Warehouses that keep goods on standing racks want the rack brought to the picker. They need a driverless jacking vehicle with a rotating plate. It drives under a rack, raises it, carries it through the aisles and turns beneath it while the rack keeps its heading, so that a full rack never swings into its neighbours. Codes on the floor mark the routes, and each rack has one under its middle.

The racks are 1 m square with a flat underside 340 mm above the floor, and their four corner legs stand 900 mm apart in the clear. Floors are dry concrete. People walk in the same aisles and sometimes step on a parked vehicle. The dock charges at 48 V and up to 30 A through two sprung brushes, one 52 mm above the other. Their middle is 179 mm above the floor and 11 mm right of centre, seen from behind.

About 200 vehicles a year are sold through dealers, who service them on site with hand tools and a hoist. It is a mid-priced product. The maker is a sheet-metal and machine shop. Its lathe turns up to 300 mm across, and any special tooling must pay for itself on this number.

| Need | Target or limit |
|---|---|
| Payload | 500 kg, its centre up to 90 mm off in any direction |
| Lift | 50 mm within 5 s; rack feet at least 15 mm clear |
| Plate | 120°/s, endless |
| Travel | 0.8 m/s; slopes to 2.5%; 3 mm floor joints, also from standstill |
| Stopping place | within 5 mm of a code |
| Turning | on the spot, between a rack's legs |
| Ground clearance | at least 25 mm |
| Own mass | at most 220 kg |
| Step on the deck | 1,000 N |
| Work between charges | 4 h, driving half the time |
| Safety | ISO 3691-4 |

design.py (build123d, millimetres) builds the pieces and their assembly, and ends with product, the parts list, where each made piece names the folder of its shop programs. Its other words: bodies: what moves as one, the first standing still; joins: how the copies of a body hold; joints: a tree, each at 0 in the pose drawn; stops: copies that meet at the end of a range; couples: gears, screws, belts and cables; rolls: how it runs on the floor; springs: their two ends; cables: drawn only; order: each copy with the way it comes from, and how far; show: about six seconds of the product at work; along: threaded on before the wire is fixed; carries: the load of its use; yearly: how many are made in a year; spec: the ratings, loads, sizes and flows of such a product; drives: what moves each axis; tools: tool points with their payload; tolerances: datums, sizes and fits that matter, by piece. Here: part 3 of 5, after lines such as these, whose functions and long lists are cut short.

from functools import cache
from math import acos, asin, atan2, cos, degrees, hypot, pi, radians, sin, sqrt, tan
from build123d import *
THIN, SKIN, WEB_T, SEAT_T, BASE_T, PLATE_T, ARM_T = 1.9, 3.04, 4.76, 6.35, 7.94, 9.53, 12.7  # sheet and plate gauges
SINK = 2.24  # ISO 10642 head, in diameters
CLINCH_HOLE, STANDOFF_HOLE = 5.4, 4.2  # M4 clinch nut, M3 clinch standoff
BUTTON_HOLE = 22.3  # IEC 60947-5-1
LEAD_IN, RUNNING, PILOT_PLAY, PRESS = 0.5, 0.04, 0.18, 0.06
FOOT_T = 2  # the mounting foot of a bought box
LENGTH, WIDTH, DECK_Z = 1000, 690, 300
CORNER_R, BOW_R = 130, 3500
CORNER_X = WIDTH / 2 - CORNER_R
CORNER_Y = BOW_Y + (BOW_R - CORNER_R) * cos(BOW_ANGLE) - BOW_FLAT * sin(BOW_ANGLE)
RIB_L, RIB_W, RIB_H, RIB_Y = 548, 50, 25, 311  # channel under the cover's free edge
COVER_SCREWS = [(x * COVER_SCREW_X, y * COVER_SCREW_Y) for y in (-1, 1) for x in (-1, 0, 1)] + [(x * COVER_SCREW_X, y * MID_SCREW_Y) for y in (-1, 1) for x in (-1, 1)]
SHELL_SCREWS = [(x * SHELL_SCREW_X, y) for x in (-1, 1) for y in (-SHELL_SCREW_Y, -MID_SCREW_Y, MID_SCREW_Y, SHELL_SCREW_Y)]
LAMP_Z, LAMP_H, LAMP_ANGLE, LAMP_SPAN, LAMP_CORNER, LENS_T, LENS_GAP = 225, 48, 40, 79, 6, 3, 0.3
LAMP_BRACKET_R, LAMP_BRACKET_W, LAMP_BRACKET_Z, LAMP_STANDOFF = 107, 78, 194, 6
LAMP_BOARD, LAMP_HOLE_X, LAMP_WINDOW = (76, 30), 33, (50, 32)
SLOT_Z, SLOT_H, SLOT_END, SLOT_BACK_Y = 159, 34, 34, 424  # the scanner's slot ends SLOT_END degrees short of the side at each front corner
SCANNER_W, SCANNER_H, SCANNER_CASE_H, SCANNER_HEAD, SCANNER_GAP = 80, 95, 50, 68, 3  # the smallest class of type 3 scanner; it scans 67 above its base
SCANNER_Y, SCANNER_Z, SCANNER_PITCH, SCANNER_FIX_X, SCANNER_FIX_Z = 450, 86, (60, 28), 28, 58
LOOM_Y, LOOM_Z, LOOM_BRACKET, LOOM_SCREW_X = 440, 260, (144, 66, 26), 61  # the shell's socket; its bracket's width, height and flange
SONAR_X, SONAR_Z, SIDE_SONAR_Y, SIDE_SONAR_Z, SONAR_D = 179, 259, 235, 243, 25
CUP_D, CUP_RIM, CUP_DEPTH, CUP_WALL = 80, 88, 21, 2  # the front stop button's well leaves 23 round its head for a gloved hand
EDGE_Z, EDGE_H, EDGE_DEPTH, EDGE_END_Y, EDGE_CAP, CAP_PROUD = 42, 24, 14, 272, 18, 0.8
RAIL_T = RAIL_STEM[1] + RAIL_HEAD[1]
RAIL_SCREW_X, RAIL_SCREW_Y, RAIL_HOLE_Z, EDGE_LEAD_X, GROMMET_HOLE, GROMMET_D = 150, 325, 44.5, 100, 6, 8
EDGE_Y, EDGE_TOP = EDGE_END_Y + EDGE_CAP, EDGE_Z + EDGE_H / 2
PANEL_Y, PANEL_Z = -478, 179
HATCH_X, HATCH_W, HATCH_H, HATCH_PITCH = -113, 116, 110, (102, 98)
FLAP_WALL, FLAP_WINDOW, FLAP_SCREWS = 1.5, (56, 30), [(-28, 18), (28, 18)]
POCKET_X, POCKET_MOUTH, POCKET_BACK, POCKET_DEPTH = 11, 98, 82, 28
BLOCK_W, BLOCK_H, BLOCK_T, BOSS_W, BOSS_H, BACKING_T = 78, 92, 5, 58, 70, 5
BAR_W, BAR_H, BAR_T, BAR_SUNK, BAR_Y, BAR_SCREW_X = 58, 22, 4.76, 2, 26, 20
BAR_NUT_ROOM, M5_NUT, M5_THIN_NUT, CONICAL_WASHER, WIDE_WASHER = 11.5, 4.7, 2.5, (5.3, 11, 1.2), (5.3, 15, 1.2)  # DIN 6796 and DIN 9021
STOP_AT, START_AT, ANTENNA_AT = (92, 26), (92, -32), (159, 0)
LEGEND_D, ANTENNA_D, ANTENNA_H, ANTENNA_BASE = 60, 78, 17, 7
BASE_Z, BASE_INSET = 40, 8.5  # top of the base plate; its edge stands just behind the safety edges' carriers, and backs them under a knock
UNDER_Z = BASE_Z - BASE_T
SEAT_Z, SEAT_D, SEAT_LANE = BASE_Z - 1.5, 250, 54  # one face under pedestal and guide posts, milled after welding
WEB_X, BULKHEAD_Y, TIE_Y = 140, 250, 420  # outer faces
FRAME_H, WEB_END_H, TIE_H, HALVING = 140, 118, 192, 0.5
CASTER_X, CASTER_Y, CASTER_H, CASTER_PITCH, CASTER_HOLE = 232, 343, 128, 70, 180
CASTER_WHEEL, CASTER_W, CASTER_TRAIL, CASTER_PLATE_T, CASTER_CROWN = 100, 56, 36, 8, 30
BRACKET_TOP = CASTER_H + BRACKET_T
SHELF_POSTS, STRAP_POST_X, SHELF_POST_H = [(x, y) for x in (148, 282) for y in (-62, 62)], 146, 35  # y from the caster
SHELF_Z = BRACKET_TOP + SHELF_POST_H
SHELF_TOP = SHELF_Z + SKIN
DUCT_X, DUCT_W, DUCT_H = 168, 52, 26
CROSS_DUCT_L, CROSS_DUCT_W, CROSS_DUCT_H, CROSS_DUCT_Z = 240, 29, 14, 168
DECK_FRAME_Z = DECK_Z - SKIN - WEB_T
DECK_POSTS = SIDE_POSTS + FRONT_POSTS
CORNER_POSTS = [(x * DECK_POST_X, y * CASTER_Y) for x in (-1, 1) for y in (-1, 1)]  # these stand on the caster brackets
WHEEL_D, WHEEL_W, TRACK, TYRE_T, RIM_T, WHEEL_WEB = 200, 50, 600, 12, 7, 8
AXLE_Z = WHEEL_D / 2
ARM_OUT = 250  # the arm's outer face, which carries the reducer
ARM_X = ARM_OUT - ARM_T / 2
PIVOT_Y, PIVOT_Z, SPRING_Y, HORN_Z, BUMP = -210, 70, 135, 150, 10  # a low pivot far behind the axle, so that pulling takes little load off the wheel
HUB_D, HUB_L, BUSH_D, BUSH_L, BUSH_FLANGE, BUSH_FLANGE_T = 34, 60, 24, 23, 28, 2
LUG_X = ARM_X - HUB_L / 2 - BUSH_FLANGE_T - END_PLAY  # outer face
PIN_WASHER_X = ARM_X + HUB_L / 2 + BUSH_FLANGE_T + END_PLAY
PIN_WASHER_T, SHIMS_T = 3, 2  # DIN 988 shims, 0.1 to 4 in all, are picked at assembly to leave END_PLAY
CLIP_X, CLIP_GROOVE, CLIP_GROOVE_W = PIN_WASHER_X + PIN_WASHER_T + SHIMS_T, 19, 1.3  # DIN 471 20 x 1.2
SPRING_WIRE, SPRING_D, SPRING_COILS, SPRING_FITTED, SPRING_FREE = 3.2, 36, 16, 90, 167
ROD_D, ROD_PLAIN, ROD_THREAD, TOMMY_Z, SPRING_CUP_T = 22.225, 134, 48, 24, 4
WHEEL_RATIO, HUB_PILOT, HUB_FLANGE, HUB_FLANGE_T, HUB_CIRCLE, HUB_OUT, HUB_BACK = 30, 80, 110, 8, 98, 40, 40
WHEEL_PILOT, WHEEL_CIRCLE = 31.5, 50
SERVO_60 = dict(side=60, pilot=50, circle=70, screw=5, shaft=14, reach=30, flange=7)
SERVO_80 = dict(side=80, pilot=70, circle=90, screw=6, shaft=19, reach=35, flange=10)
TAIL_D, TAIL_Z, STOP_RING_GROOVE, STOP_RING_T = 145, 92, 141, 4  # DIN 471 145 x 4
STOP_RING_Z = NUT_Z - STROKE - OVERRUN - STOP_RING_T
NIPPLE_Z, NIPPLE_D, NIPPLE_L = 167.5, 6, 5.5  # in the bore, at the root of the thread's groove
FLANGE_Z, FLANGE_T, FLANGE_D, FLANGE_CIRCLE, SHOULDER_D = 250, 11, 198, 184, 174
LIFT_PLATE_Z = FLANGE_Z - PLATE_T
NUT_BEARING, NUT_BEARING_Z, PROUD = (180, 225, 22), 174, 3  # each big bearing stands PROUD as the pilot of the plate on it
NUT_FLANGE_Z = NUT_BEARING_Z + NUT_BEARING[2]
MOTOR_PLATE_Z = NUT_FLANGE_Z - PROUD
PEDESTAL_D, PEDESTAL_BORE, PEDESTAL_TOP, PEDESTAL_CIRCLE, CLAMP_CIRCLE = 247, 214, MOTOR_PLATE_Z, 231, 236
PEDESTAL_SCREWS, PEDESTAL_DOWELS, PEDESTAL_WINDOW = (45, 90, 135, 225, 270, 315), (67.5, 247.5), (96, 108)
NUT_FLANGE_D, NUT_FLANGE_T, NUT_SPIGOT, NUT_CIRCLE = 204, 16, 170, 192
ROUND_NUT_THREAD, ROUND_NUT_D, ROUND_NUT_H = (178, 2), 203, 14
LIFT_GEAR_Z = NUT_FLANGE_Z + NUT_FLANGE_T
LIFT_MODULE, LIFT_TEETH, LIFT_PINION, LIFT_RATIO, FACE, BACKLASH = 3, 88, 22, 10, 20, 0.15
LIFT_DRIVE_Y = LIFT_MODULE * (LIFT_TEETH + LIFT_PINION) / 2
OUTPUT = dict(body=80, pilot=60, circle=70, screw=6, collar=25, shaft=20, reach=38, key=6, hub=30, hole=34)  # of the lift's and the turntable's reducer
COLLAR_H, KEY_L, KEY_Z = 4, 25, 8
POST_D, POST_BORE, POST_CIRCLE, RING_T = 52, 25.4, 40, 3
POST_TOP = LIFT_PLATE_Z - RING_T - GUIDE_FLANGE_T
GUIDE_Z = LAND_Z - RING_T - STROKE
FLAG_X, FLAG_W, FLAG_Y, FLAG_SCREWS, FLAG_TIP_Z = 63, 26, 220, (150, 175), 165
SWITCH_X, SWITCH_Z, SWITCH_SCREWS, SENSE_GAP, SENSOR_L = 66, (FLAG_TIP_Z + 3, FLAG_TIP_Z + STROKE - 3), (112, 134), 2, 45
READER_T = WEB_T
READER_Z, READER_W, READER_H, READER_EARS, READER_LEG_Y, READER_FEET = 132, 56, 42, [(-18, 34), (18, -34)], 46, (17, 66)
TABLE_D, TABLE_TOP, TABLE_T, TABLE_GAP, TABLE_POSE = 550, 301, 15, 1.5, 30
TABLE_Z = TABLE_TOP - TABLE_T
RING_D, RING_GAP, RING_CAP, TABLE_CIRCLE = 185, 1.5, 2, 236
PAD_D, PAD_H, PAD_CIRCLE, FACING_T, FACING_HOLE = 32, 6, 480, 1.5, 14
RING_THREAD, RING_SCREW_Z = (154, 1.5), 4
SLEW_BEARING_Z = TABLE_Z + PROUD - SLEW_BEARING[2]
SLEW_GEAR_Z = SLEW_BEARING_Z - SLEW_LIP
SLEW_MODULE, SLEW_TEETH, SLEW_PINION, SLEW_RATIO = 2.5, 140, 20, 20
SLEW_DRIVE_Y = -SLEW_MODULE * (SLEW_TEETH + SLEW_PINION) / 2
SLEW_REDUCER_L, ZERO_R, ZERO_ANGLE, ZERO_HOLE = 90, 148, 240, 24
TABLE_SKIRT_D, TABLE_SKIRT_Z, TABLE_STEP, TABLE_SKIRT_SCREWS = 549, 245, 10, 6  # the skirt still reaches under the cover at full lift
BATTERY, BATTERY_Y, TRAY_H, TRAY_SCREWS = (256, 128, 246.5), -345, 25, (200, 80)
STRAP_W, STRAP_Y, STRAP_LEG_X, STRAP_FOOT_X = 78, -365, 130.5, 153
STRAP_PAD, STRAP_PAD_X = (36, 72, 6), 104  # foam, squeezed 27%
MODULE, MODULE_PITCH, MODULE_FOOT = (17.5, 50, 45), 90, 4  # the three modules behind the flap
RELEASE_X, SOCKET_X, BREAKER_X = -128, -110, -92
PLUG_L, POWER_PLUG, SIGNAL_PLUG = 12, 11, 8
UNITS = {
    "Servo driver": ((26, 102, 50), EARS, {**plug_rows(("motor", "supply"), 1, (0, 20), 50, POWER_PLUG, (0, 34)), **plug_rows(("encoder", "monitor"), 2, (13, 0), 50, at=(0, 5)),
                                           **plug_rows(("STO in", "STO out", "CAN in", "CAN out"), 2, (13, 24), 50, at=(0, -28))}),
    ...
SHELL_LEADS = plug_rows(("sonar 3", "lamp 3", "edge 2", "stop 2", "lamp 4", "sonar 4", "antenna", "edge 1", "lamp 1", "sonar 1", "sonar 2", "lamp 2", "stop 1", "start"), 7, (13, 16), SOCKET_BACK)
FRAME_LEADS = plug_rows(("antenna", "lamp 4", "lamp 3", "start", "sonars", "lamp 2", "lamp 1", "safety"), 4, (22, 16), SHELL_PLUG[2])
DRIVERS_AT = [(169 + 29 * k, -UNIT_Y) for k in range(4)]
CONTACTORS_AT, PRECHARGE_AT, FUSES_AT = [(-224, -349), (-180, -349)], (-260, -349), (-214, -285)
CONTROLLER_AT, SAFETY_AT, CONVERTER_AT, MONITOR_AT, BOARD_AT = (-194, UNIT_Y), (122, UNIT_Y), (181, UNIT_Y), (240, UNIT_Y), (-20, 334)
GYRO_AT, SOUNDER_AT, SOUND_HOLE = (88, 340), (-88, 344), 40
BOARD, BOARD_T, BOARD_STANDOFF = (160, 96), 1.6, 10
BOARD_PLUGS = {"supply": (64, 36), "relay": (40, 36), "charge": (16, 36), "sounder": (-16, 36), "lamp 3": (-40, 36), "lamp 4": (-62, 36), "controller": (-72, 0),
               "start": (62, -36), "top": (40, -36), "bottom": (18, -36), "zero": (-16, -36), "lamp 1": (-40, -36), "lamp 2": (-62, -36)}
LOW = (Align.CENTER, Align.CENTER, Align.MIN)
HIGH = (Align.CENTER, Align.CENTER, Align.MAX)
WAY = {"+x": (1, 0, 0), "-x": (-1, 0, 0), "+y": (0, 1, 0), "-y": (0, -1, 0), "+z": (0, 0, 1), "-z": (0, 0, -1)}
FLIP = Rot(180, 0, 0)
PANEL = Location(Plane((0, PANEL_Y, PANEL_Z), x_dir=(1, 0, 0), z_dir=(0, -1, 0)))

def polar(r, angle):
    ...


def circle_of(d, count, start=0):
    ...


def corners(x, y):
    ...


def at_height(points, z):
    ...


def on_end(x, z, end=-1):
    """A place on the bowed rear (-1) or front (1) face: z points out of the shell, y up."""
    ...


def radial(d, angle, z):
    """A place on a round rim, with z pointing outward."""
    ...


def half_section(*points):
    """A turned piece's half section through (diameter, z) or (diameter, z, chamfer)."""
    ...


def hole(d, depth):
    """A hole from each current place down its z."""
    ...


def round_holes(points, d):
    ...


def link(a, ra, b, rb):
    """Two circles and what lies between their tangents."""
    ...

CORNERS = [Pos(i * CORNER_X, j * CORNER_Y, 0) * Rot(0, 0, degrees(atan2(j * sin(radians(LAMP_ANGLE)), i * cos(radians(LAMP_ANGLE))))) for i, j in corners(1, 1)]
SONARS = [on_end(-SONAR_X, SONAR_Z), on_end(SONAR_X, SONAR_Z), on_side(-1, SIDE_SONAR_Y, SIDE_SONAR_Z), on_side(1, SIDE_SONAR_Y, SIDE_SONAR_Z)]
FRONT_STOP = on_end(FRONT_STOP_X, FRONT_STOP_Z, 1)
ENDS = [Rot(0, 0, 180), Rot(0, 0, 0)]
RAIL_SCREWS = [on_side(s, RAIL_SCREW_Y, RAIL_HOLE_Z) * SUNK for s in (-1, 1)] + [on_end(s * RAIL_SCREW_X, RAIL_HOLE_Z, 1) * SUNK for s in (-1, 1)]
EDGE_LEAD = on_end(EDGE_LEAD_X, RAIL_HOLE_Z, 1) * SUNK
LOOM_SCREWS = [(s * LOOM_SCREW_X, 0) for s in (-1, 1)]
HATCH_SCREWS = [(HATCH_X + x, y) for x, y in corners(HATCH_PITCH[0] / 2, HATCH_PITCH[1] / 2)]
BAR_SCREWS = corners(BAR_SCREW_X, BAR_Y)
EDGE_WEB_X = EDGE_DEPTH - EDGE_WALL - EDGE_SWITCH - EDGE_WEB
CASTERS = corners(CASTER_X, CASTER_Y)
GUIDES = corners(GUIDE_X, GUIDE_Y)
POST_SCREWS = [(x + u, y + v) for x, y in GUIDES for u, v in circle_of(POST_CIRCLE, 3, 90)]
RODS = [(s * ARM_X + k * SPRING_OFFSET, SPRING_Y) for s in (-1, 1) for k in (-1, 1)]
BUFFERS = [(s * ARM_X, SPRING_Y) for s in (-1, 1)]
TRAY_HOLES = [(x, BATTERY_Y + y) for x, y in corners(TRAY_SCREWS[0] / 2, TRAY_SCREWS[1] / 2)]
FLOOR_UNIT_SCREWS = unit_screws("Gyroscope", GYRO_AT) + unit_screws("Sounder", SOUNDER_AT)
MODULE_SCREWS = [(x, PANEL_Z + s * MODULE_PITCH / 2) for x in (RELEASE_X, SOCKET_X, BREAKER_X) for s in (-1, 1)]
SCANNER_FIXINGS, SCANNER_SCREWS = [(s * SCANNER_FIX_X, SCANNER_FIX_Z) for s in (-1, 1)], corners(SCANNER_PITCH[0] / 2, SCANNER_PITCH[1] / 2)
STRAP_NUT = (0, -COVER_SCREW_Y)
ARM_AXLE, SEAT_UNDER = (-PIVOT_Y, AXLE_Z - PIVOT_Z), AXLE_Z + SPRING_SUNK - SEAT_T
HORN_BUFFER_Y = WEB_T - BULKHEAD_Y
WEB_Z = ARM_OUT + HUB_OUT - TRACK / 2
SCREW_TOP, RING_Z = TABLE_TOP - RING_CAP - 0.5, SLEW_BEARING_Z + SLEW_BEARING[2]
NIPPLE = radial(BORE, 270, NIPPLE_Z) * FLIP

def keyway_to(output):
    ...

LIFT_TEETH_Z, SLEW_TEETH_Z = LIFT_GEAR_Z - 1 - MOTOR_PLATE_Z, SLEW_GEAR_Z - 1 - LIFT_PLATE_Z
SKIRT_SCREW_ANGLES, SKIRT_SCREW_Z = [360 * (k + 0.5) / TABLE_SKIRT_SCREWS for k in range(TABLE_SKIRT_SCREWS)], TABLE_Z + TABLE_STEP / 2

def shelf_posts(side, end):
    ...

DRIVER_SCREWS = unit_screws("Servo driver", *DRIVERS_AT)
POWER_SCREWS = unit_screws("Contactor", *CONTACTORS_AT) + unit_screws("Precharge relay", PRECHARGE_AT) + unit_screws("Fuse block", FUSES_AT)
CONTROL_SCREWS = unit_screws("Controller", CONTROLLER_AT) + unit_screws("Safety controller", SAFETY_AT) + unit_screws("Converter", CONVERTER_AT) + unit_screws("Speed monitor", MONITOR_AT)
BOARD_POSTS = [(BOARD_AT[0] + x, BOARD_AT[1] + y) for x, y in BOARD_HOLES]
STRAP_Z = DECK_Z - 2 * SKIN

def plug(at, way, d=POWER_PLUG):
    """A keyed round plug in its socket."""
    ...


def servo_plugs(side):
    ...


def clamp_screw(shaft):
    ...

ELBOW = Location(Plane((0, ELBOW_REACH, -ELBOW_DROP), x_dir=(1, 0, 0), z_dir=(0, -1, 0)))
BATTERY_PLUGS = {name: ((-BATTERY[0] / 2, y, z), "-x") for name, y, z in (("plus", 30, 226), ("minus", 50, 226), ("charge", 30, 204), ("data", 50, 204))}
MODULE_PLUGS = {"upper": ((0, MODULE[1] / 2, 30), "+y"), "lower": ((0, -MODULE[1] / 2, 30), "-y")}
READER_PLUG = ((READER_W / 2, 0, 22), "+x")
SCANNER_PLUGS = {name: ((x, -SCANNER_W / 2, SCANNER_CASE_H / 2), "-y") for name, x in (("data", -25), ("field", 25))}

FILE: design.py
def make_laser_scanner():
    """z = 0 is its base; its optics stand in the slot."""
    with BuildPart() as scanner:
        with BuildSketch():
            RectangleRounded(SCANNER_W, SCANNER_W, 8)
        extrude(amount=SCANNER_CASE_H)
        revolve(half_section((0, SCANNER_CASE_H), (SCANNER_HEAD, SCANNER_CASE_H), (SCANNER_HEAD, SCANNER_CASE_H + 7), (SCANNER_HEAD - 8, SCANNER_CASE_H + 7),
                             (SCANNER_HEAD, SCANNER_H - 8), (SCANNER_HEAD, SCANNER_H, 2), (0, SCANNER_H)), Axis.Z)
        with Locations(*[Pos(x, y, 0) * FLIP for x, y in SCANNER_SCREWS]):
            hole(5, 8)
        for at, way in SCANNER_PLUGS.values():
            plug(at, way)
    return scanner.part


def turned(*points):
    with BuildPart() as part:
        revolve(half_section(*points), Axis.Z)
    return part.part


def make_stop_button():
    """Collar, M22 barrel and two opening contacts. z = 0 is the face that it seats on."""
    return turned((0, -38), (19, -38), (19, -16), (22, -16), (22, 0), (28, 0), (28, 4, 1), (24, 4), (24, 12), (16.1, 12), (16.1, 2), (0, 2))


def make_stop_mushroom():
    with BuildPart() as cap:
        with BuildSketch(Plane.XZ):
            with BuildLine():
                Polyline((0, 28), (0, 6), (8, 6), (8, 12.5), (11, 12.5), (11, 18), (15, 20), (15, 23.5))
                RadiusArc((15, 23.5), (0, 28), -27.25)
            make_face()
        revolve(axis=Axis.Z)
    return cap.part


def make_stop_legend():
    return turned((BUTTON_HOLE, 0), (LEGEND_D, 0), (LEGEND_D, 1), (BUTTON_HOLE, 1))


def make_start_button():
    return turned((0, -34), (19, -34), (19, -16), (22, -16), (22, 0), (30, 0), (30, 5), (28, 5), (28, 8), (26.5, 8), (26.5, 11, LEAD_IN), (22.1, 11), (22.1, 3), (0, 3))


def make_start_cap():
    return turned((0, 6), (22, 6), (22, 11.5, LEAD_IN), (0, 11.5))


def make_antenna():
    with BuildPart() as puck:
        revolve(half_section((0, -14), (12, -14), (12, 0), (ANTENNA_D - 3, 0), (ANTENNA_D - 3, ANTENNA_BASE), (ANTENNA_D, ANTENNA_BASE), (ANTENNA_D, ANTENNA_H), (0, ANTENNA_H)), Axis.Z)
        fillet(puck.edges().group_by(Axis.Z)[-1], 3)
    return puck.part


def make_ultrasonic_sensor():
    return turned((0, -20), (14, -20), (14, -14), (22, -14), (22, 0), (SONAR_D, 0), (SONAR_D, 1.5, 0.8), (16, 1.5), (16, 1.2), (0, 1.2))


def make_inductive_sensor():
    """M12 x 1; z = 0 is its sensing face."""
    return turned((0, -SENSOR_L), (7, -SENSOR_L), (10, 6 - SENSOR_L), (12, 6 - SENSOR_L), (12, 0, LEAD_IN), (0, 0))


# ================================================================ standard parts
HEADS = {"ISO4762": {3: (5.5, 3), 4: (7, 4), 5: (8.5, 5), 6: (10, 6), 8: (13, 8)}, "ISO7380": {3: (5.7, 1.65), 4: (7.6, 2.2), 5: (9.5, 2.75), 6: (10.5, 3.3), 8: (14, 4.4)}}
HEX_KEY = {3: 2.5, 4: 3, 5: 4, 6: 5, 8: 6}
SMALL_HEX_KEY = {3: 2, 4: 2.5, 5: 3, 6: 4, 8: 5}


@cache
def make_screw(name):
    """A socket screw by its name, such as ISO4762 M4x12."""
    standard, size = name.split()
    d, length = map(int, size[1:].split("x"))
    shank, key, top = [(0, -length), (d, -length, 0.1 * d)], SMALL_HEX_KEY[d], 0
    if standard == "ISO4762":
        (head, top), key = HEADS[standard][d], HEX_KEY[d]
        outline = [(d, 0), (head, 0), (head, top, 0.08 * d)]
    elif standard == "ISO7380":
        head, top = HEADS[standard][d]
        outline = [(d, 0), (head, 0), (head, 0.15 * top), (0.85 * head, 0.55 * top), (0.5 * head, top)]
    elif standard == "ISO10642":
        outline = [(d, (1 - SINK) * d / 2), (SINK * d, 0)]
    else:
        outline, key = [(d, 0)], d / 2
    with BuildPart() as screw:
        revolve(half_section(*shank, *outline, (0, top)), Axis.Z)
        with BuildSketch(Plane.XY.offset(top)):
            RegularPolygon(key / 2, 6, major_radius=False)
        extrude(amount=-0.45 * d, mode=Mode.SUBTRACT)
    return screw.part


@cache
def make_nut(d, flats, high, collar=0):
    with BuildPart() as nut:
        with BuildSketch():
            RegularPolygon(flats / 2, 6, major_radius=False)
        extrude(amount=high)
        if collar:
            Cylinder(flats * 0.45, high + collar, align=LOW)
        Cylinder(d / 2, high + collar, align=LOW, mode=Mode.SUBTRACT)
    return nut.part


@cache
def make_washer(bore, d, t):
    return turned((bore, 0), (d, 0), (d, t), (bore, t))


def make_circlip():
    with BuildPart() as clip:
        with BuildSketch():
            with Locations((0, -0.6)):
                Circle(11.5)
            with Locations((0, 11)):
                RectangleRounded(11, 5, 2)
            Circle(CLIP_GROOVE / 2, mode=Mode.SUBTRACT)
            with Locations((0, 11)):
                Rectangle(2, 8, mode=Mode.SUBTRACT)
            round_holes([(-3.2, 11.3), (3.2, 11.3)], 2)
        extrude(amount=1.2)
    return clip.part


def make_stop_ring():
    """DIN 471 145 x 4."""
    with BuildPart() as ring:
        with BuildSketch():
            with Locations((0, -2.5)):
                Circle(STOP_RING_GROOVE / 2 + 8.5)
            with Locations((0, STOP_RING_GROOVE / 2 + 4)):
                RectangleRounded(30, 14, 5)
            Circle(STOP_RING_GROOVE / 2, mode=Mode.SUBTRACT)
            with Locations((0, STOP_RING_GROOVE / 2 + 4)):
                Rectangle(6, 20, mode=Mode.SUBTRACT)
            round_holes([(s * 9, STOP_RING_GROOVE / 2 + 5.5) for s in (-1, 1)], 4)
        extrude(amount=STOP_RING_T)
    return ring.part


def make_grease_nipple():
    """DIN 3405 A, funnel type, M6."""
    with BuildPart() as nipple:
        with BuildSketch():
            RegularPolygon(3.5, 6, major_radius=False)
        extrude(amount=3)
        Cylinder(NIPPLE_D / 2, NIPPLE_L, align=HIGH)
        Cone(1, 2.8, 3, align=LOW, mode=Mode.SUBTRACT)
        hole(2, NIPPLE_L)
    return nipple.part


def make_clinch_nut():
    return turned((4, -0.9), (CLINCH_HOLE, -0.9), (CLINCH_HOLE, 0), (7.9, 0), (7.9, 2), (4, 2))


def make_grommet():
    """z = 0 is the outer face of the edge's carrier."""
    return turned((3.2, -SKIN - 1.2), (GROMMET_D, -SKIN - 1.2), (GROMMET_D, -SKIN), (GROMMET_HOLE, -SKIN), (GROMMET_HOLE, 0), (GROMMET_D, 0), (GROMMET_D, 1.2), (3.2, 1.2))


def make_cable_lug():
    """DIN 46234 5-6; its barrel points to -x."""
    with BuildPart() as lug:
        with BuildSketch():
            link((0, 0), 5, (-10, 0), 3)
            Circle(2.65, mode=Mode.SUBTRACT)
        extrude(amount=1)
        with Locations((-12, 0, 0.5)):
            Cylinder(3.2, 8, rotation=(0, 90, 0))
    return lug.part


def make_dowel():
    return turned((0, 0), (8, 0, 0.8), (8, 20, 0.8), (0, 20))


def make_shelf_post():
    with BuildPart() as post:
        with BuildSketch():
            RegularPolygon(3.5, 6, major_radius=False)
        extrude(amount=SHELF_POST_H)
        Cylinder(2, 7, align=HIGH)
        with Locations((0, 0, SHELF_POST_H)):
            hole(4, 10)
    return post.part


# ================================================================ where every copy stands; left comes before right
SIDES = (-1, 1)


def across(side, x, y=0, z=AXLE_Z):
    """A place on a cross axis, with z pointing outward and x to the rear."""
    return Location(Plane((side * x, y, z), x_dir=(0, -1, 0), z_dir=(side, 0, 0)))

def lengthwise(x, y, z):
    """For a plate that stands along the vehicle; its thickness runs to +x."""
    return Location(Plane((x, y, z), x_dir=(0, 1, 0), z_dir=(1, 0, 0)))


def crosswise(x, y, z):
    """For a plate that stands across the vehicle; its thickness runs to -y."""
    return Location(Plane((x, y, z), x_dir=(1, 0, 0), z_dir=(0, -1, 0)))


def on(places, points, z, turn=Rot()):
    return [at * Pos(x, y, z) * turn for at in places for x, y in points]


def from_below(points, z):
    return on([Pos()], points, z, FLIP)


def meshed(towards, gear_angle, gear_teeth, pinion_teeth):
    """Turns a pinion so that a gap meets its gear's tooth."""
    return Rot(0, 0, towards + 180 + 180 / pinion_teeth + (towards - gear_angle) * gear_teeth / pinion_teeth)


def key_on(shaft, output):
    return [shaft * Pos(keyway_to(output) - 0.2, 0, KEY_Z + KEY_L / 2)]


def servo_screws(places, servo):
    return on(places, circle_of(servo["circle"], 4, 45), -servo["flange"], FLIP)


HOME, AXIS = [Pos()], [(0, 0)]
HUBS = [across(s, ARM_OUT) for s in SIDES]
WHEELS = [across(s, TRACK / 2) for s in SIDES]
WHEEL_SERVOS = [across(s, ARM_OUT - HUB_BACK) for s in SIDES]
LIFT_DRIVE, SLEW_DRIVE = Pos(0, LIFT_DRIVE_Y, MOTOR_PLATE_Z), Pos(0, SLEW_DRIVE_Y, LIFT_PLATE_Z)
LIFT_SERVO, SLEW_SERVO = LIFT_DRIVE * ELBOW, SLEW_DRIVE * Pos(0, 0, -SLEW_REDUCER_L)
SLEW_INPUT = SLEW_SERVO * Rot(0, 0, 180)  # the key reaches its clamp screw from the rear, through the bulkhead's notch
LIFT_SHAFT, SLEW_SHAFT = LIFT_DRIVE * meshed(90, 0, LIFT_TEETH, LIFT_PINION), SLEW_DRIVE * meshed(270, TABLE_POSE, SLEW_TEETH, SLEW_PINION)
TABLE = Rot(0, 0, TABLE_POSE)
POCKET = PANEL * Pos(POCKET_X, 0, -POCKET_DEPTH)
HATCH = PANEL * Pos(HATCH_X, 0, 0)
FLAP = HATCH * Pos(0, 0, THIN)
SHELF_NUTS = {"Power shelf": POWER_SCREWS, "Driver shelf": DRIVER_SCREWS, "Electrical plate": CONTROL_SCREWS}
STOPS = [PANEL * Pos(*STOP_AT, 1), FRONT_STOP * Pos(0, 0, -CUP_DEPTH)]
LAMPS = [at * lengthwise(LAMP_BRACKET_R + THIN, 0, LAMP_Z) for at in CORNERS]
SWITCHES = [crosswise(SWITCH_X, FLAG_Y + SENSE_GAP, z) for z in SWITCH_Z]
READERS = [Pos(0, 0, READER_Z + READER_T), Pos(0, 0, READER_Z) * FLIP]
ALL_SHELF_POSTS = shelf_posts(-1, -1) + shelf_posts(1, -1) + shelf_posts(-1, 1) + shelf_posts(1, 1)
STRAP_POSTS = [(s * STRAP_POST_X, -CASTER_Y) for s in SIDES]
BAR_UNDER, BAR_BACK = BLOCK_T - BAR_SUNK, -THIN - BACKING_T
HOLDING_NUT_Z = BAR_BACK - WIDE_WASHER[2] - CONICAL_WASHER[2]
SCANNER = Pos(0, SCANNER_Y, SCANNER_Z)
LOOM = crosswise(0, LOOM_Y, LOOM_Z)
LAMP_HOLES = [(s * LAMP_HOLE_X, 0) for s in SIDES]

PLACES = {
    # frame
    "Base plate": [Pos(0, 0, UNDER_Z)],
    "Frame web": [lengthwise(x, 0, BASE_Z) for x in (-WEB_X, WEB_X - WEB_T)],
    "Bulkhead": [crosswise(0, y, BASE_Z) for y in (WEB_T - BULKHEAD_Y, BULKHEAD_Y)],
    "End tie": [crosswise(0, y, BASE_Z) for y in (WEB_T - TIE_Y, TIE_Y)],
    "Caster bracket": [Pos(0, y, 0) * Rot(0, 0, 180 * (x < 0)) for x, y in CASTERS],
    "Pivot lug": [lengthwise(x, PIVOT_Y, PIVOT_Z) for x in (-LUG_X, LUG_X - PLATE_T)],
    "Cable tray": [Pos(s * DUCT_X, 0, BASE_Z + FRAME_H) for s in SIDES],
    "Cross duct": [Pos(0, -BULKHEAD_Y - CROSS_DUCT_W / 2, CROSS_DUCT_Z) * Rot(0, 0, 90)],
    "Deck post": at_height(DECK_POSTS, BASE_Z),
    "Corner post": at_height(CORNER_POSTS, BRACKET_TOP),
    "Deck post screw": from_below(DECK_POSTS, UNDER_Z) + from_below(CORNER_POSTS, CASTER_H),
    "Deck frame": [Pos(0, 0, DECK_FRAME_Z)],
    "Deck frame screw, thread lock": at_height(DECK_POSTS + CORNER_POSTS, DECK_Z - SKIN),
    "Caster plate": at_height(CASTERS, 0),
    "Caster fork": at_height(CASTERS, 0),
    "Caster wheel": [across(1, x, y - CASTER_TRAIL, CASTER_WHEEL / 2) for x, y in CASTERS],
    "Caster screw, thread lock": on(at_height(CASTERS, 0), corners(CASTER_PITCH / 2, CASTER_PITCH / 2), CASTER_H - CASTER_PLATE_T, FLIP),
    # drive modules
    "Pivot pin": [across(s, WEB_X - WEB_T, PIVOT_Y, PIVOT_Z) for s in SIDES],
    "Pivot washer": [across(s, PIN_WASHER_X, PIVOT_Y, PIVOT_Z) for s in SIDES],
    "Pivot shims": [across(s, PIN_WASHER_X + PIN_WASHER_T, PIVOT_Y, PIVOT_Z) for s in SIDES],
    "Circlip": [across(s, CLIP_X + 0.05, PIVOT_Y, PIVOT_Z) for s in SIDES],
    "Swing arm": [lengthwise(s * ARM_X - ARM_T / 2, PIVOT_Y, PIVOT_Z) for s in SIDES],
    "Pivot hub": [across(s, ARM_X - HUB_L / 2, PIVOT_Y, PIVOT_Z) for s in SIDES],
    "Spring seat": [Pos(s * ARM_X, SPRING_Y, SEAT_UNDER) for s in SIDES],
    "Pivot bush": [across(k, k * s * ARM_X + HUB_L / 2, PIVOT_Y, PIVOT_Z) for s in SIDES for k in SIDES],
    "Wheel reducer": HUBS,
    "Wheel flange": HUBS,
    "Wheel sun gear": WHEEL_SERVOS,
    "Wheel reducer screw": on(HUBS, circle_of(HUB_CIRCLE, 8, 22.5), HUB_FLANGE_T),
    "Wheel servo": WHEEL_SERVOS,
    "Wheel rotor": WHEEL_SERVOS,
    "Wheel servo screw": servo_screws(WHEEL_SERVOS, SERVO_60),
    "Clamp screw": [at * clamp_screw(servo["shaft"]) for at, servo in zip((*WHEEL_SERVOS, LIFT_SERVO, SLEW_INPUT), (SERVO_60, SERVO_60, SERVO_80, SERVO_60))],
    "Wheel hub": WHEELS,
    "Tyre": WHEELS,
    "Wheel screw, thread lock": on(WHEELS, circle_of(WHEEL_CIRCLE, 8), WEB_Z + WHEEL_WEB),
    "Spring rod": at_height(RODS, BASE_Z),
    "Spring rod screw, thread lock": from_below(RODS, UNDER_Z),
    "Suspension spring": at_height(RODS, AXLE_Z),
    "Spring cup": at_height(RODS, AXLE_Z + SPRING_FITTED),
    "Spring locknut": at_height(RODS, AXLE_Z + SPRING_FITTED + SPRING_CUP_T),
    "Rubber buffer": [at for x, y in BUFFERS for at in (Pos(x, y, BASE_Z), crosswise(x, HORN_BUFFER_Y, HORN_Z) * FLIP)],
    # jack
    "Pedestal": [Pos(0, 0, SEAT_Z)],
    "Pedestal dowel": [Pos(*polar(PEDESTAL_CIRCLE / 2, a), SEAT_Z - 6) for a in PEDESTAL_DOWELS],
    "Pedestal screw": from_below([polar(PEDESTAL_CIRCLE / 2, a) for a in PEDESTAL_SCREWS], UNDER_Z),
    "Nut bearing outer ring": [Pos(0, 0, NUT_BEARING_Z)],
    "Nut bearing inner ring": [Pos(0, 0, NUT_BEARING_Z)],
    "Lift nut": HOME,
    "Round nut": [Pos(0, 0, NUT_BEARING_Z - ROUND_NUT_H)],
    "Round nut set screw": [radial(ROUND_NUT_THREAD[0] + 24, 0, NUT_BEARING_Z - ROUND_NUT_H / 2 - 1)],
    "Bearing shim": [Pos(0, 0, NUT_FLANGE_Z)],
    "Motor plate": [Pos(0, 0, MOTOR_PLATE_Z)],
    "Motor plate screw": at_height(circle_of(CLAMP_CIRCLE, 8, 22.5), MOTOR_PLATE_Z + PLATE_T),
    "Lift gear": [Pos(0, 0, LIFT_GEAR_Z)],
    "Lift gear screw, thread lock": at_height(circle_of(NUT_CIRCLE, 8, 22.5), LIFT_GEAR_Z + FACE - 6.5),
    "Lift reducer": [LIFT_DRIVE],
    "Lift reducer shaft": [LIFT_SHAFT],
    "Lift sun gear": [LIFT_SERVO],
    "Lift reducer screw": on([LIFT_DRIVE], circle_of(OUTPUT["circle"], 4, 45), PLATE_T),
    "Lift servo": [LIFT_SERVO],
    "Lift rotor": [LIFT_SERVO],
    "Lift servo screw": servo_screws([LIFT_SERVO], SERVO_80),
    "Lift key": key_on(LIFT_SHAFT, OUTPUT),
    "Lift pinion": [LIFT_SHAFT],
    "End washer": [LIFT_DRIVE * Pos(0, 0, LIFT_TEETH_Z + FACE + 2), SLEW_DRIVE * Pos(0, 0, SLEW_TEETH_Z + FACE + 2)],
    "Lift pinion screw, thread lock": on([LIFT_DRIVE], AXIS, LIFT_TEETH_Z + FACE + 2 + WEB_T),
    "Lift screw": HOME,
    "Lift plate": [Pos(0, 0, LIFT_PLATE_Z)],
    "Stop ring": [Pos(0, 0, STOP_RING_Z)],
    "Grease nipple": [NIPPLE * Pos(0, 0, 0.15)],
    "Lift plate screw, thread lock": from_below(circle_of(FLANGE_CIRCLE, 8, 22.5), LIFT_PLATE_Z),
    "Guide post": at_height(GUIDES, SEAT_Z),
    "Guide post screw": from_below(POST_SCREWS, UNDER_Z),
    "Guide bush": at_height(GUIDES, POST_TOP),
    "Guide shaft": at_height(GUIDES, GUIDE_Z),
    "Guide shaft screw, thread lock": at_height(GUIDES, FLANGE_Z),
    "Stop washer": at_height(GUIDES, GUIDE_Z - WEB_T),
    "Stop screw, thread lock": from_below(GUIDES, GUIDE_Z - WEB_T),
    "Buffer ring": at_height(GUIDES, GUIDE_Z) + at_height(GUIDES, LIFT_PLATE_Z - RING_T),
    "Switch flag": [Pos(FLAG_X, 0, LIFT_PLATE_Z)],
    "Flag screw, thread lock": from_below([(FLAG_X, y) for y in FLAG_SCREWS], LIFT_PLATE_Z - SKIN),
    "Switch bracket": [crosswise(SWITCH_X, BULKHEAD_Y + SKIN, 0)],
    "Switch bracket screw, thread lock": [crosswise(SWITCH_X, BULKHEAD_Y + SKIN, z) * FLIP for z in SWITCH_SCREWS],
    "Limit switch": SWITCHES,
    "Zero sensor": [Pos(*polar(ZERO_R, ZERO_ANGLE), SLEW_GEAR_Z - SENSE_GAP)],
    "Sensor nut": [crosswise(SWITCH_X, y, z) for y in (BULKHEAD_Y + SKIN + 6, BULKHEAD_Y) for z in SWITCH_Z] + from_below([polar(ZERO_R, ZERO_ANGLE)], LIFT_PLATE_Z) + on([PANEL], [ANTENNA_AT], -THIN, FLIP),
    "Reader bracket": [Pos(0, 0, SEAT_Z)],
    "Reader bracket screw, thread lock": at_height(corners(*READER_FEET), SEAT_Z + READER_T),
    "Code reader": READERS,
    "Reader screw": on(READERS, READER_EARS, 4),
    # turntable
    "Slewing reducer": [SLEW_DRIVE * Rot(0, 0, 180)],
    "Slewing reducer shaft": [SLEW_SHAFT],
    "Slewing sun gear": [SLEW_INPUT],
    "Slewing reducer screw": on([SLEW_DRIVE], circle_of(OUTPUT["circle"], 4, 45), PLATE_T),
    "Slewing servo": [SLEW_SERVO],
    "Slewing rotor": [SLEW_SERVO],
    "Slewing servo screw": servo_screws([SLEW_SERVO], SERVO_60),
    "Slewing key": key_on(SLEW_SHAFT, OUTPUT),
    "Slewing pinion": [SLEW_SHAFT],
    "Slewing pinion screw, thread lock": on([SLEW_DRIVE], AXIS, SLEW_TEETH_Z + FACE + 2 + WEB_T),
    "Slewing gear": [TABLE * Pos(0, 0, SLEW_GEAR_Z)],
    "Slewing bearing outer ring": [Pos(0, 0, SLEW_BEARING_Z)],
    "Slewing bearing inner ring": [Pos(0, 0, SLEW_BEARING_Z)],
    "Centre ring": [Pos(0, 0, RING_Z)],
    "Centre ring set screw": [radial(RING_THREAD[0] + 24, 90, RING_Z + RING_SCREW_Z)],
    "Turntable": [TABLE * Pos(0, 0, TABLE_Z)],
    "Turntable screw, thread lock": on([TABLE], circle_of(TABLE_CIRCLE, 8), TABLE_TOP - 7),
    "Turntable skirt": [TABLE * Pos(0, 0, TABLE_SKIRT_Z)],
    "Skirt screw, thread lock": [TABLE * radial(TABLE_SKIRT_D, a, SKIRT_SCREW_Z) for a in SKIRT_SCREW_ANGLES],
    "Load pad": on([TABLE], circle_of(PAD_CIRCLE, 4), TABLE_TOP),
    "Pad facing": on([TABLE], circle_of(PAD_CIRCLE, 4), TABLE_TOP + PAD_H - FACING_T),
    "Pad screw, thread lock": on([TABLE], circle_of(PAD_CIRCLE, 4), TABLE_TOP + PAD_H - FACING_T),
    # electrics
    "Battery tray": [Pos(0, BATTERY_Y, BASE_Z)],
    "Battery tray screw, thread lock": at_height(TRAY_HOLES, BASE_Z + SKIN),
    "Battery": [Pos(0, BATTERY_Y, BASE_Z + SKIN)],
    "Battery strap": [Pos(0, STRAP_Y, STRAP_Z)],
    "Strap pad": [Pos(s * STRAP_PAD_X, STRAP_Y + (STRAP_W - STRAP_PAD[1]) / 2, STRAP_Z) for s in SIDES],
    "Strap nut": from_below([STRAP_NUT], STRAP_Z),
    "Strap screw, thread lock": at_height(STRAP_POSTS, SHELF_TOP + SKIN),
    "Main breaker": [crosswise(BREAKER_X, -TIE_Y, PANEL_Z)],
    "Charging socket": [crosswise(SOCKET_X, -TIE_Y, PANEL_Z)],
    "Brake release switch": [crosswise(RELEASE_X, -TIE_Y, PANEL_Z)],
    "Breaker screw": [crosswise(x, -TIE_Y - MODULE_FOOT, z) for x, z in MODULE_SCREWS],
    "Shelf post": at_height(ALL_SHELF_POSTS + STRAP_POSTS, BRACKET_TOP),
    "Shelf screw, thread lock": at_height(ALL_SHELF_POSTS, SHELF_TOP),
    "Power shelf": [Pos(0, 0, SHELF_Z)],
    "Driver shelf": [Pos(0, 0, SHELF_Z)],
    "Electrical plate": [Pos(0, 0, SHELF_Z)],
    "Servo driver": at_height(DRIVERS_AT, SHELF_TOP),
    "Contactor": at_height(CONTACTORS_AT, SHELF_TOP),
    "Precharge relay": at_height([PRECHARGE_AT], SHELF_TOP),
    "Fuse block": at_height([FUSES_AT], SHELF_TOP),
    "Controller": at_height([CONTROLLER_AT], SHELF_TOP),
    "Converter": at_height([CONVERTER_AT], SHELF_TOP),
    "Safety controller": at_height([SAFETY_AT], SHELF_TOP),
    "Speed monitor": at_height([MONITOR_AT], SHELF_TOP),
    "Scanner bracket": HOME,
    "Scanner bracket screw, thread lock": [crosswise(x, TIE_Y + SKIN, z) * FLIP for x, z in SCANNER_FIXINGS],
    "Laser scanner": [SCANNER],
    "Scanner screw, thread lock": on([SCANNER], SCANNER_SCREWS, -SKIN, FLIP),
    "Gyroscope": at_height([GYRO_AT], BASE_Z),
    "Sounder": at_height([SOUNDER_AT], BASE_Z),
    "Shelf nut": from_below(sum(SHELF_NUTS.values(), []), SHELF_Z),
    "Unit screw, thread lock": at_height(sum(SHELF_NUTS.values(), []), SHELF_TOP + FOOT_T),
    "Floor screw": from_below(FLOOR_UNIT_SCREWS, UNDER_Z),
    "Board standoff": at_height(BOARD_POSTS, SHELF_Z),
    "IO board": at_height([BOARD_AT], SHELF_Z + BOARD_STANDOFF),
    "Board screw, thread lock": at_height(BOARD_POSTS, SHELF_Z + BOARD_STANDOFF + BOARD_T),
    # shell
    "Shell wall": HOME,
    "Shell crown": HOME,
    "Shell screw, thread lock": at_height(SHELL_SCREWS, DECK_Z),
    "Deck cover": [Pos(0, 0, DECK_Z - SKIN)],
    "Cover rib": [Pos(0, RIB_Y, DECK_Z - SKIN)],
    "Cover screw, thread lock": at_height(COVER_SCREWS, DECK_Z),
    "Rear panel": [PANEL],
    "Charging pocket": [POCKET],
    "Slot roof": HOME,
    "Slot floor": [Pos(0, 0, SLOT_Z - SLOT_H / 2 - SKIN)],
    "Socket bracket": HOME,
    "Socket nut": on([LOOM], LOOM_SCREWS, -SKIN, FLIP),
    "Shell socket": [LOOM * FLIP],
    "Socket screw, nylon patch": on([LOOM], LOOM_SCREWS, FOOT_T),
    "Shell plug": on([LOOM], AXIS, FOOT_T),
    "Lamp bracket": [at * Pos(0, 0, LAMP_BRACKET_Z) for at in CORNERS],
    "Lamp standoff": on(LAMPS, LAMP_HOLES, 0, FLIP),
    "Lamp board": on(LAMPS, AXIS, -LAMP_STANDOFF - BOARD_T),
    "Lamp screw, thread lock": on(LAMPS, LAMP_HOLES, -LAMP_STANDOFF - BOARD_T, FLIP),
    "Lamp lens": on(CORNERS, AXIS, LAMP_Z - LENS_GAP),
    "Contact block": [POCKET],
    "Contact backing": on([POCKET], AXIS, BAR_BACK),
    "Contact bar": on([POCKET], [(0, -BAR_Y), (0, BAR_Y)], BAR_UNDER),
    # The current passes only joints that are clamped metal to metal: each screw is locked to its bar by a nut of its own, and the lug lies between two nuts.
    # The laminate is held apart from these, under a wide washer and a conical spring washer.
    "Contact screw": on([POCKET], BAR_SCREWS, BAR_UNDER + BAR_T),
    "Conical washer": on([POCKET], BAR_SCREWS, BAR_UNDER, FLIP) + on([POCKET], BAR_SCREWS, BAR_BACK - WIDE_WASHER[2], FLIP),
    "Bar nut": on([POCKET], BAR_SCREWS, BAR_UNDER - CONICAL_WASHER[2], FLIP),
    "Backing washer": on([POCKET], BAR_SCREWS, BAR_BACK, FLIP),
    "Contact nut": on([POCKET], BAR_SCREWS, HOLDING_NUT_Z, FLIP) + [POCKET * Pos(x, y, HOLDING_NUT_Z - M5_NUT - (x < 0)) * FLIP for x, y in BAR_SCREWS],
    "Cable lug": on([POCKET], BAR_SCREWS[::2], HOLDING_NUT_Z - M5_NUT, FLIP),
    "Clinch nut": on([PANEL], HATCH_SCREWS, -THIN, FLIP),
    "Service hatch": [HATCH],
    "Hatch screw, thread lock": on([PANEL], HATCH_SCREWS, THIN),
    "Flap frame": [FLAP],
    "Flap": [FLAP],
    "Flap screw, nylon patch": on([HATCH], FLAP_SCREWS, 0, FLIP),
    "Stop legend": on([PANEL], [STOP_AT], 0),
    "Stop well": [FRONT_STOP],
    "Emergency stop button": STOPS,
    "Stop mushroom": STOPS,
    "Start button": on([PANEL], [START_AT], 0),
    "Start cap": on([PANEL], [START_AT], 0),
    "Antenna": on([PANEL], [ANTENNA_AT], 0),
    "Ultrasonic sensor": SONARS,
    "Panel nut": on([PANEL], [STOP_AT, START_AT], -THIN, FLIP) + on([FRONT_STOP], AXIS, -CUP_DEPTH - CUP_WALL, FLIP) + on(SONARS, AXIS, -SKIN, FLIP),
    "Edge carrier": ENDS,
    "Bumper rail": on(ENDS, AXIS, EDGE_Z),
    "Rail nut": [end * at * Pos(0, 0, -SKIN) * FLIP for end in ENDS for at in RAIL_SCREWS],
    "Rail screw, thread lock": [end * at * Pos(0, 0, RAIL_T) for end in ENDS for at in RAIL_SCREWS],
    "Grommet": [end * EDGE_LEAD for end in ENDS],
    "Safety edge": on(ENDS, AXIS, EDGE_Z),
    "Edge cap": [end * Pos(s * WIDTH / 2, EDGE_Y, EDGE_Z) * Rot(0, 90 - 90 * s, 0) for end in ENDS for s in SIDES],
}

SCREWS = {
    "Deck post screw": "ISO7380 M6x20", "Deck frame screw, thread lock": "ISO10642 M5x16", "Caster screw, thread lock": "ISO4762 M8x16", "Wheel reducer screw": "ISO4762 M5x20", "Wheel servo screw": "ISO4762 M5x16",
    "Wheel screw, thread lock": "ISO4762 M6x20", "Pedestal screw": "ISO7380 M8x20", "Round nut set screw": "ISO4026 M5x12", "Motor plate screw": "ISO4762 M5x20", "Lift gear screw, thread lock": "ISO4762 M6x25",
    "Lift reducer screw": "ISO4762 M6x20", "Lift servo screw": "ISO4762 M6x20", "Lift pinion screw, thread lock": "ISO10642 M6x20", "Lift plate screw, thread lock": "ISO4762 M6x20",
    "Guide post screw": "ISO7380 M6x20", "Guide shaft screw, thread lock": "ISO4762 M8x20", "Stop screw, thread lock": "ISO7380 M6x16", "Flag screw, thread lock": "ISO4762 M5x12", "Switch bracket screw, thread lock": "ISO4762 M5x8",
    "Reader bracket screw, thread lock": "ISO4762 M5x12", "Reader screw": "ISO7380 M4x8", "Slewing reducer screw": "ISO4762 M6x20", "Slewing servo screw": "ISO4762 M5x16",
    "Slewing pinion screw, thread lock": "ISO10642 M6x20", "Turntable screw, thread lock": "ISO4762 M6x20", "Pad screw, thread lock": "ISO10642 M6x16", "Battery tray screw, thread lock": "ISO10642 M4x10",
    "Strap screw, thread lock": "ISO4762 M4x12", "Breaker screw": "ISO7380 M4x8", "Shelf screw, thread lock": "ISO10642 M4x10", "Unit screw, thread lock": "ISO7380 M4x8", "Skirt screw, thread lock": "ISO10642 M3x10",
    "Floor screw": "ISO7380 M4x12", "Board screw, thread lock": "ISO7380 M3x6", "Shell screw, thread lock": "ISO10642 M4x8", "Cover screw, thread lock": "ISO10642 M4x8",
    "Scanner screw, thread lock": "ISO4762 M5x8", "Lamp screw, thread lock": "ISO7380 M3x6", "Contact screw": "ISO10642 M5x30", "Hatch screw, thread lock": "ISO7380 M4x6", "Flap screw, nylon patch": "ISO7380 M3x6", "Rail screw, thread lock": "ISO10642 M4x10", "Clamp screw": "ISO4762 M4x12",
    "Spring rod screw, thread lock": "ISO7380 M6x16", "Centre ring set screw": "ISO4026 M4x12", "Scanner bracket screw, thread lock": "ISO4762 M5x8", "Socket screw, nylon patch": "ISO7380 M4x8",
}
SERVO_60_L, SERVO_80_L = 118, 122


def copies_of(name, piece=None):
    """The copies of one piece in their places; a screw is made from its name."""
    piece = piece or make_screw(SCREWS[name])
    return [at * piece for at in PLACES[name]]


# ================================================================ harness
def tips(plugs):
    return {name: (Vector(at) + Vector(WAY[way]) * PLUG_L, way) for name, (at, way, *_) in plugs.items()}


TERMINALS = {
    **{name: tips(plugs) for name, (_, _, plugs) in UNITS.items()},
    "Wheel servo": tips(servo_plugs(60)), "Slewing servo": tips(servo_plugs(60)), "Lift servo": tips(servo_plugs(80)), "Battery": tips(BATTERY_PLUGS), "Shell socket": tips(SHELL_LEADS), "Shell plug": tips(FRAME_LEADS),
    "Main breaker": tips(MODULE_PLUGS), "Charging socket": tips(MODULE_PLUGS), "Brake release switch": tips(MODULE_PLUGS),
    "Code reader": tips({"lead": READER_PLUG}), "Laser scanner": tips(SCANNER_PLUGS), "IO board": {name: ((x, y, BOARD_T), "+z") for name, (x, y) in BOARD_PLUGS.items()},
    "Lamp board": {"lead": ((0, 0, 0), "-z")}, "Cable lug": {"barrel": ((-16, 0, 0.5), "-x")}, "Emergency stop button": {"lead": ((9.5, 0, -32), "+x")}, "Start button": {"lead": ((9.5, 0, -28), "+x")},
    "Antenna": {"lead": ((0, 0, -14), "-z")}, "Ultrasonic sensor": {"lead": ((0, -7, -17), "-y")}, "Limit switch": {"lead": ((0, 0, -SENSOR_L), "-z")}, "Zero sensor": {"lead": ((0, 0, -SENSOR_L), "-z")},
    "Safety edge": {"lead": (tuple((EDGE_LEAD * Pos(0, 0, SKIN + EDGE_WEB_X)).position - Vector(0, 0, EDGE_Z)), "-y")},
}
# Leads on moving bodies hang free as far as their first tie on the frame: the body, and each point of the loop with the cable's direction
LOOPS = {
    **{f"Wheel servo-{k + 1} {lead}": (f"{side} arm", [((s * x, y, 160), (0, 0, 1))]) for k, (s, side) in enumerate(zip(SIDES, ("left", "right"))) for lead, x, y in (("power", 224, -96), ("encoder", 212, -112), ("brake", 204, -128))},
    **{f"Slewing servo-1 {lead}": ("lift", [((WEB_X + 8, -208, z), (1, 0, 0))]) for lead, z in (("power", 154), ("encoder", 132), ("brake", 112))},
    "Zero sensor-1 lead": ("lift", [((-100, -108, 122), (-0.8, 0.6, 0)), ((-152, -88, 136), (-1, 0, 0))]),
    **{f"Safety edge-{k + 1} lead": ("frame", [((s * (EDGE_LEAD_X - 0.4), s * (LENGTH / 2 - 10), RAIL_HOLE_Z), (0, -s, 0))]) for k, s in enumerate(SIDES)},
}


def terminal(name):
    """From a terminal, such as "Battery-1 plus", to where its cable is first tied: (body, point, direction) for each place."""
    piece, rest = name.split("-")
    number, plug_name = rest.split(" ", 1)
    at, way = TERMINALS[piece][plug_name]
    place = PLACES[piece][int(number) - 1]
    point = (place * Pos(at)).position
    body, loop = LOOPS.get(name, ("frame", []))
    return [(body, point, (place * Pos(Vector(at) + Vector(WAY[way]))).position - point), *[("frame", Vector(p), Vector(d)) for p, d in loop]]


def cable(d, colour, start, end, *turns):
    """A cable between two terminals, in straight runs whose corners are bent to more than three diameters."""
    head, tail = terminal(start), [(body, p, -way) for body, p, way in terminal(end)[::-1]]
    line, through = [head[-1][1], *map(Vector, turns), tail[0][1]], head
    for a, b, c in zip(line, line[1:], line[2:]):
        come, go = (b - a).normalized(), (c - b).normalized()
        reach = 3.3 * d * tan(radians(come.get_angle(go)) / 2)
        for point, way in ((b - come * reach, come), (b + go * reach, go)):
            if (point - through[-1][1]).length > 0.4 and (point - line[-1]).length > 0.4:
                through.append(("frame", point, way))
    return {"d": d, "finish": f"{colour} plastic", "through": [[body, [round(v, 2) for v in p], [round(v, 4) for v in way]] for body, p, way in through + tail]}


def along_wall(side, inset, z):
    """A run inside the shell's wall: five turns round a rear corner, five round the front one, and one on the way to the socket."""
    turns = [(end, *polar(CORNER_R - inset, 22.5 * k + 45 * (end - 1))) for end in SIDES for k in range(5)]
    return [(side * (CORNER_X + x), end * CORNER_Y + y, z) for end, x, y in turns] + [(on_end(side * CORNER_X / 2, z, 1) * Pos(0, 0, -inset)).position]

# Supply rails; both poles are insulated from the frame (EN 1175)
#   48 V steady: battery, 30 Ah, fused 60 A inside -> main breaker, 50 A, which is the off switch -> Contactor-1 A1 -> the fuse block's steady bus -> way 1, 5 A -> converter
#   48 V switched: Contactor-1, 100 A -> four fused ways, 25 A each -> the four servo drivers, 20 A, 60 A peak. The precharge relay first fills their capacitors through 22 ohm, at 2.2 A.
#   48 V charging: contact bars, 30 A -> Contactor-2, which the I/O board closes only at the dock -> the pack's own charging port, fused 40 A. The socket behind the flap reaches that port through the
#     fuse block's charging way, 15 A, and wakes a flat pack. Both lie on the battery's side of the breaker: with it off, no charger can feed the vehicle, and Contactor-2 drops.
#   24 V: converter, 5 A -> I/O board, fused 3.15 A -> controller 15 W (and from it readers, gyroscope and sonars, 13 W), lamps 3 W, sounder 3 W, Contactor-2 4 W
#                        -> safety controller 4 W -> speed monitor 3 W, scanner 6 W, Contactor-1 4 W, four brakes 32 W, the drivers' logic and encoders 12 W, which so stay alive through a stop
# Drivers, chained on CAN from the controller, and on a yellow cable with 24 V, quick stop and both channels of safe torque off; each has an orange cable for the phases and a green one for the encoder
#   1: slewing servo, 10 A, 30 A peak   2: left wheel servo, 10 A, 30 A peak   3: lift servo, 19 A, 40 A peak   4: right wheel servo, as the left. Brakes 1 to 4 hang on the safety controller.
#   drivers 1, 2 and 4 loop their safety encoders' sine and cosine tracks through to the speed monitor, which gives the safety controller speed, direction and standstill
# Stop circuit, two channels throughout (ISO 3691-4)
#   every stop is braked by the motors (SS1): quick stop at once, then safe torque off and the brakes at standstill, or as soon as the monitor misses the ramp
#   latched, with Contactor-1 dropped: both stop buttons, both safety edges, and a speed over its limit. The start button resets them only if the contactor's mirror contact has closed.
#   limits: 0.9 m/s ahead; 0.08 m/s in reverse; 0.3 m/s at the corners in a turn on the spot; no travel while the table turns
#   in reverse down a 2.5% slope the laden vehicle stops in 7.3 mm (25 ms, then 420 N on 695 kg), within the edge's 10.5 mm of overtravel
#   not latched: the scanner. Its warning field slows the vehicle, its protective field stops it, and 2 s after that field has cleared the vehicle sounds and goes on by itself.
#   the safety controller picks the field by the monitored speeds: 0.7 m beyond the front edge (laden, it stops from the limit in 0.5 m: 0.1 s, then 1 m/s2), 0.2 m up to 0.3 m/s (0.08 m),
#     and while the vehicle or its table turns on the spot, a field inside the circle of a rack's legs. The fields for travel leave out the legs of a rack that stands square.
#   while the start button is held, a pressed edge is muted, and with the front one the scanner; the vehicle may then only creep away from it at 0.08 m/s, or set its load down
#   a plug in the charging socket bridges its pilot contacts, which holds safe torque off and Contactor-1 open: the vehicle cannot drive off on the lead
#   the release switch behind the flap takes the torque off and opens the two wheel brakes, so that the vehicle can be pushed
# Other inputs and outputs
#   I/O board: start button, top and bottom limit switches, turntable zero sensor, the stop circuit's state; four lamps, sounder, Contactor-2's coil
#   the limit switches see the flag's tip 3 mm before each end: the lower one gains it, the upper one loses it; the lift then creeps to its end on the encoder
#   controller: two code readers and the scanner on Ethernet, gyroscope on RS232, four sonars on RS485, antenna, battery and I/O board on CAN
# The shell is wired on the bench. Its loom runs along its wall to a socket under its own front, all outside the deck frame and its posts.
#   It lifts straight off once the frame's plug and the two charging leads are pulled, through the deck's opening.
cables = [
    # 48 V, 6 mm2: battery, breaker, contactors, fuse block and charging bars; two cores of 1.5 mm2 for the socket and the precharge
    cable(5.5, "red", "Battery-1 plus", "Main breaker-1 upper", (-159, -315, 269), (-159, -385, 241), (-92, -450, 241)),
    cable(5.5, "red", "Main breaker-1 lower", "Contactor-1 A1", (-92, -450, 123), (-126, -433, 123), (-166, -413, 190), (-204, -371, 249), (-234, -360, 249)),
    cable(5.5, "red", "Contactor-1 link", "Fuse block-1 steady", (-234, -338, 249), (-222, -297, 249)),
    cable(5.5, "red", "Contactor-1 A2", "Fuse block-1 plus", (-214, -360, 255), (-238, -297, 255)),
    cable(5.5, "black", "Battery-1 minus", "Fuse block-1 minus", (-151, -295, 269), (-174, -297, 225)),
    cable(5.5, "red", "Battery-1 charge", "Contactor-2 A1", (-148, -315, 247), (-190, -360, 255)),
    cable(5.5, "red", "Contactor-2 link", "Fuse block-1 charge", (-190, -338, 233), (-189, -332, 254), (-174, -273, 233)),
    cable(5.5, "red", "Contactor-2 A2", "Cable lug-2 barrel", (-170, -360, 249), (-145, -416, 249), (-88, -416, 249), (-38, -435.5, 205)),
    cable(5.5, "black", "Cable lug-1 barrel", "Fuse block-1 return", (-60, -435.5, 153), (-135, -437, 134), (-163, -420, 212), (-201, -356, 239), (-190, -297, 239)),
    cable(5.5, "red", "Charging socket-1 upper", "Fuse block-1 socket", (-110, -450, 239), (-146, -409, 239), (-206, -364, 239), (-206, -297, 239)),
    cable(4.5, "red", "Precharge relay-1 load", "Fuse block-1 precharge", (-260, -360, 235), (-254, -297, 235)),
    # 48 V, two cores of 2.5 mm2, to the drivers; two of 1 mm2 to the converter
    cable(7, "red", "Fuse block-1 way 5", "Servo driver-1 supply", (-190, -273, 244), (-150, -281, 244), (-122, -273, 183), (123, -273, 183), (123, -266, 260), (169, -273, 260)),
    cable(7, "red", "Fuse block-1 way 4", "Servo driver-2 supply", (-206, -273, 243), (-170, -243, 245), (-118, -271, 191), (103, -273, 191), (146, -280, 272), (198, -273, 257)),
    cable(7, "red", "Fuse block-1 way 3", "Servo driver-3 supply", (-222, -273, 249), (-157, -263, 249), (-112, -266, 197), (111, -266, 197), (179, -252, 260), (227, -273, 260)),
    cable(7, "red", "Fuse block-1 way 2", "Servo driver-4 supply", (-238, -273, 256), (-160, -273, 256), (-112, -273, 200), (98, -273, 200), (129, -273, 274), (256, -273, 274)),
    cable(4.5, "red", "Fuse block-1 way 1", "Converter-1 in", (-254, -273, 235), (-231, -255, 235), (-182, -255, 200), (167, -255, 200), (168, 258, 201), (168, 258, 233), (181, 285, 233)),
    # motor phases, encoders and brakes
    cable(7, "orange", "Slewing servo-1 power", "Servo driver-1 motor", (155, -208, 154), (205, -197, 182), (214, -206, 223), (172, -238, 264), (169, -293, 256)),
    cable(4.5, "green", "Slewing servo-1 encoder", "Servo driver-1 encoder", (157, -208, 132), (210, -217, 196), (191, -255, 279), (162.5, -312, 282)),
    cable(3.5, "yellow", "Slewing servo-1 brake", "Safety controller-1 brake 1", (153, -208, 112), (188, -186, 156), (149, 235, 156), (131, 236, 205), (115, 263, 242), (103, 277, 241)),
    cable(7, "orange", "Wheel servo-1 power", "Servo driver-2 motor", (-224, -96, 181), (-216, -172, 242), (-181, -223, 211), (-186, -259, 180), (170, -257, 180), (183, -253, 227), (181, -349, 253), (211, -346, 293), (198, -293, 286)),
    cable(4.5, "green", "Wheel servo-1 encoder", "Servo driver-2 encoder", (-212, -112, 226), (-176, -170, 222), (-176, -225, 193), (-176, -259, 192), (152, -259, 191), (152, -301, 254), (191.5, -312, 254)),
    cable(3.5, "yellow", "Wheel servo-1 brake", "Safety controller-1 brake 2", (-204, -128, 163), (-208, -105, 206), (-168, 206, 215), (-9, 311, 242), (39, 307, 242), (122, 277, 242)),
    cable(7, "orange", "Lift servo-1 power", "Servo driver-3 motor", (79, 272, 99), (86, 274, 246), (125, 276, 245), (179, 199, 229), (163, -265, 221), (179, -258, 267), (227, -293, 263)),
    cable(4.5, "green", "Lift servo-1 encoder", "Servo driver-3 encoder", (66, 296, 99), (76, 269, 161), (90, 263, 184), (155, 246, 217), (158, -199, 196), (143, -319, 254), (220.5, -312, 251)),
    cable(3.5, "yellow", "Lift servo-1 brake", "Safety controller-1 brake 3", (64, 315, 99), (67, 266, 195), (103, 296, 244), (141, 277, 241)),
    cable(7, "orange", "Wheel servo-2 power", "Servo driver-4 motor", (224, -96, 172), (242, -183, 250), (248, -242, 290), (253, -270, 284), (256, -293, 242)),
    cable(4.5, "green", "Wheel servo-2 encoder", "Servo driver-4 encoder", (212, -112, 169), (236, -176, 215), (200, -256, 242), (236, -294, 253), (249.5, -312, 248)),
    cable(3.5, "yellow", "Wheel servo-2 brake", "Safety controller-1 brake 4", (204, -128, 170), (200, 100, 211), (174, 304, 263), (103, 297, 239)),
    # CAN
    cable(3.5, "purple", "Servo driver-1 CAN out", "Servo driver-2 CAN in", (175.5, -333, 239), (164, -333, 267), (191.5, -333, 273)),
    cable(3.5, "purple", "Servo driver-2 CAN out", "Servo driver-3 CAN in", (204.5, -333, 275), (232, -330, 268), (220.5, -333, 239)),
    cable(3.5, "purple", "Servo driver-3 CAN out", "Servo driver-4 CAN in", (233.5, -333, 273), (261, -333, 267), (249.5, -333, 239)),
    cable(3.5, "purple", "Controller-1 drives", "Servo driver-1 CAN in", (-194, 287, 239), (-142, 284, 257), (8, 264, 171), (153, 252, 195), (162, -201, 187), (157, -311, 265), (162.5, -333, 244)),
    cable(3.5, "purple", "Controller-1 battery", "Battery-1 data", (-238, 287, 242), (-205, 287, 242), (-153, 246, 206), (-152, -259, 205), (-152, -295, 247)),
    # 24 V, and what the I/O board serves
    cable(4.5, "red", "Converter-1 board", "IO board-1 supply", (181, 349, 233), (109, 370, 233), (44, 370, 194)),
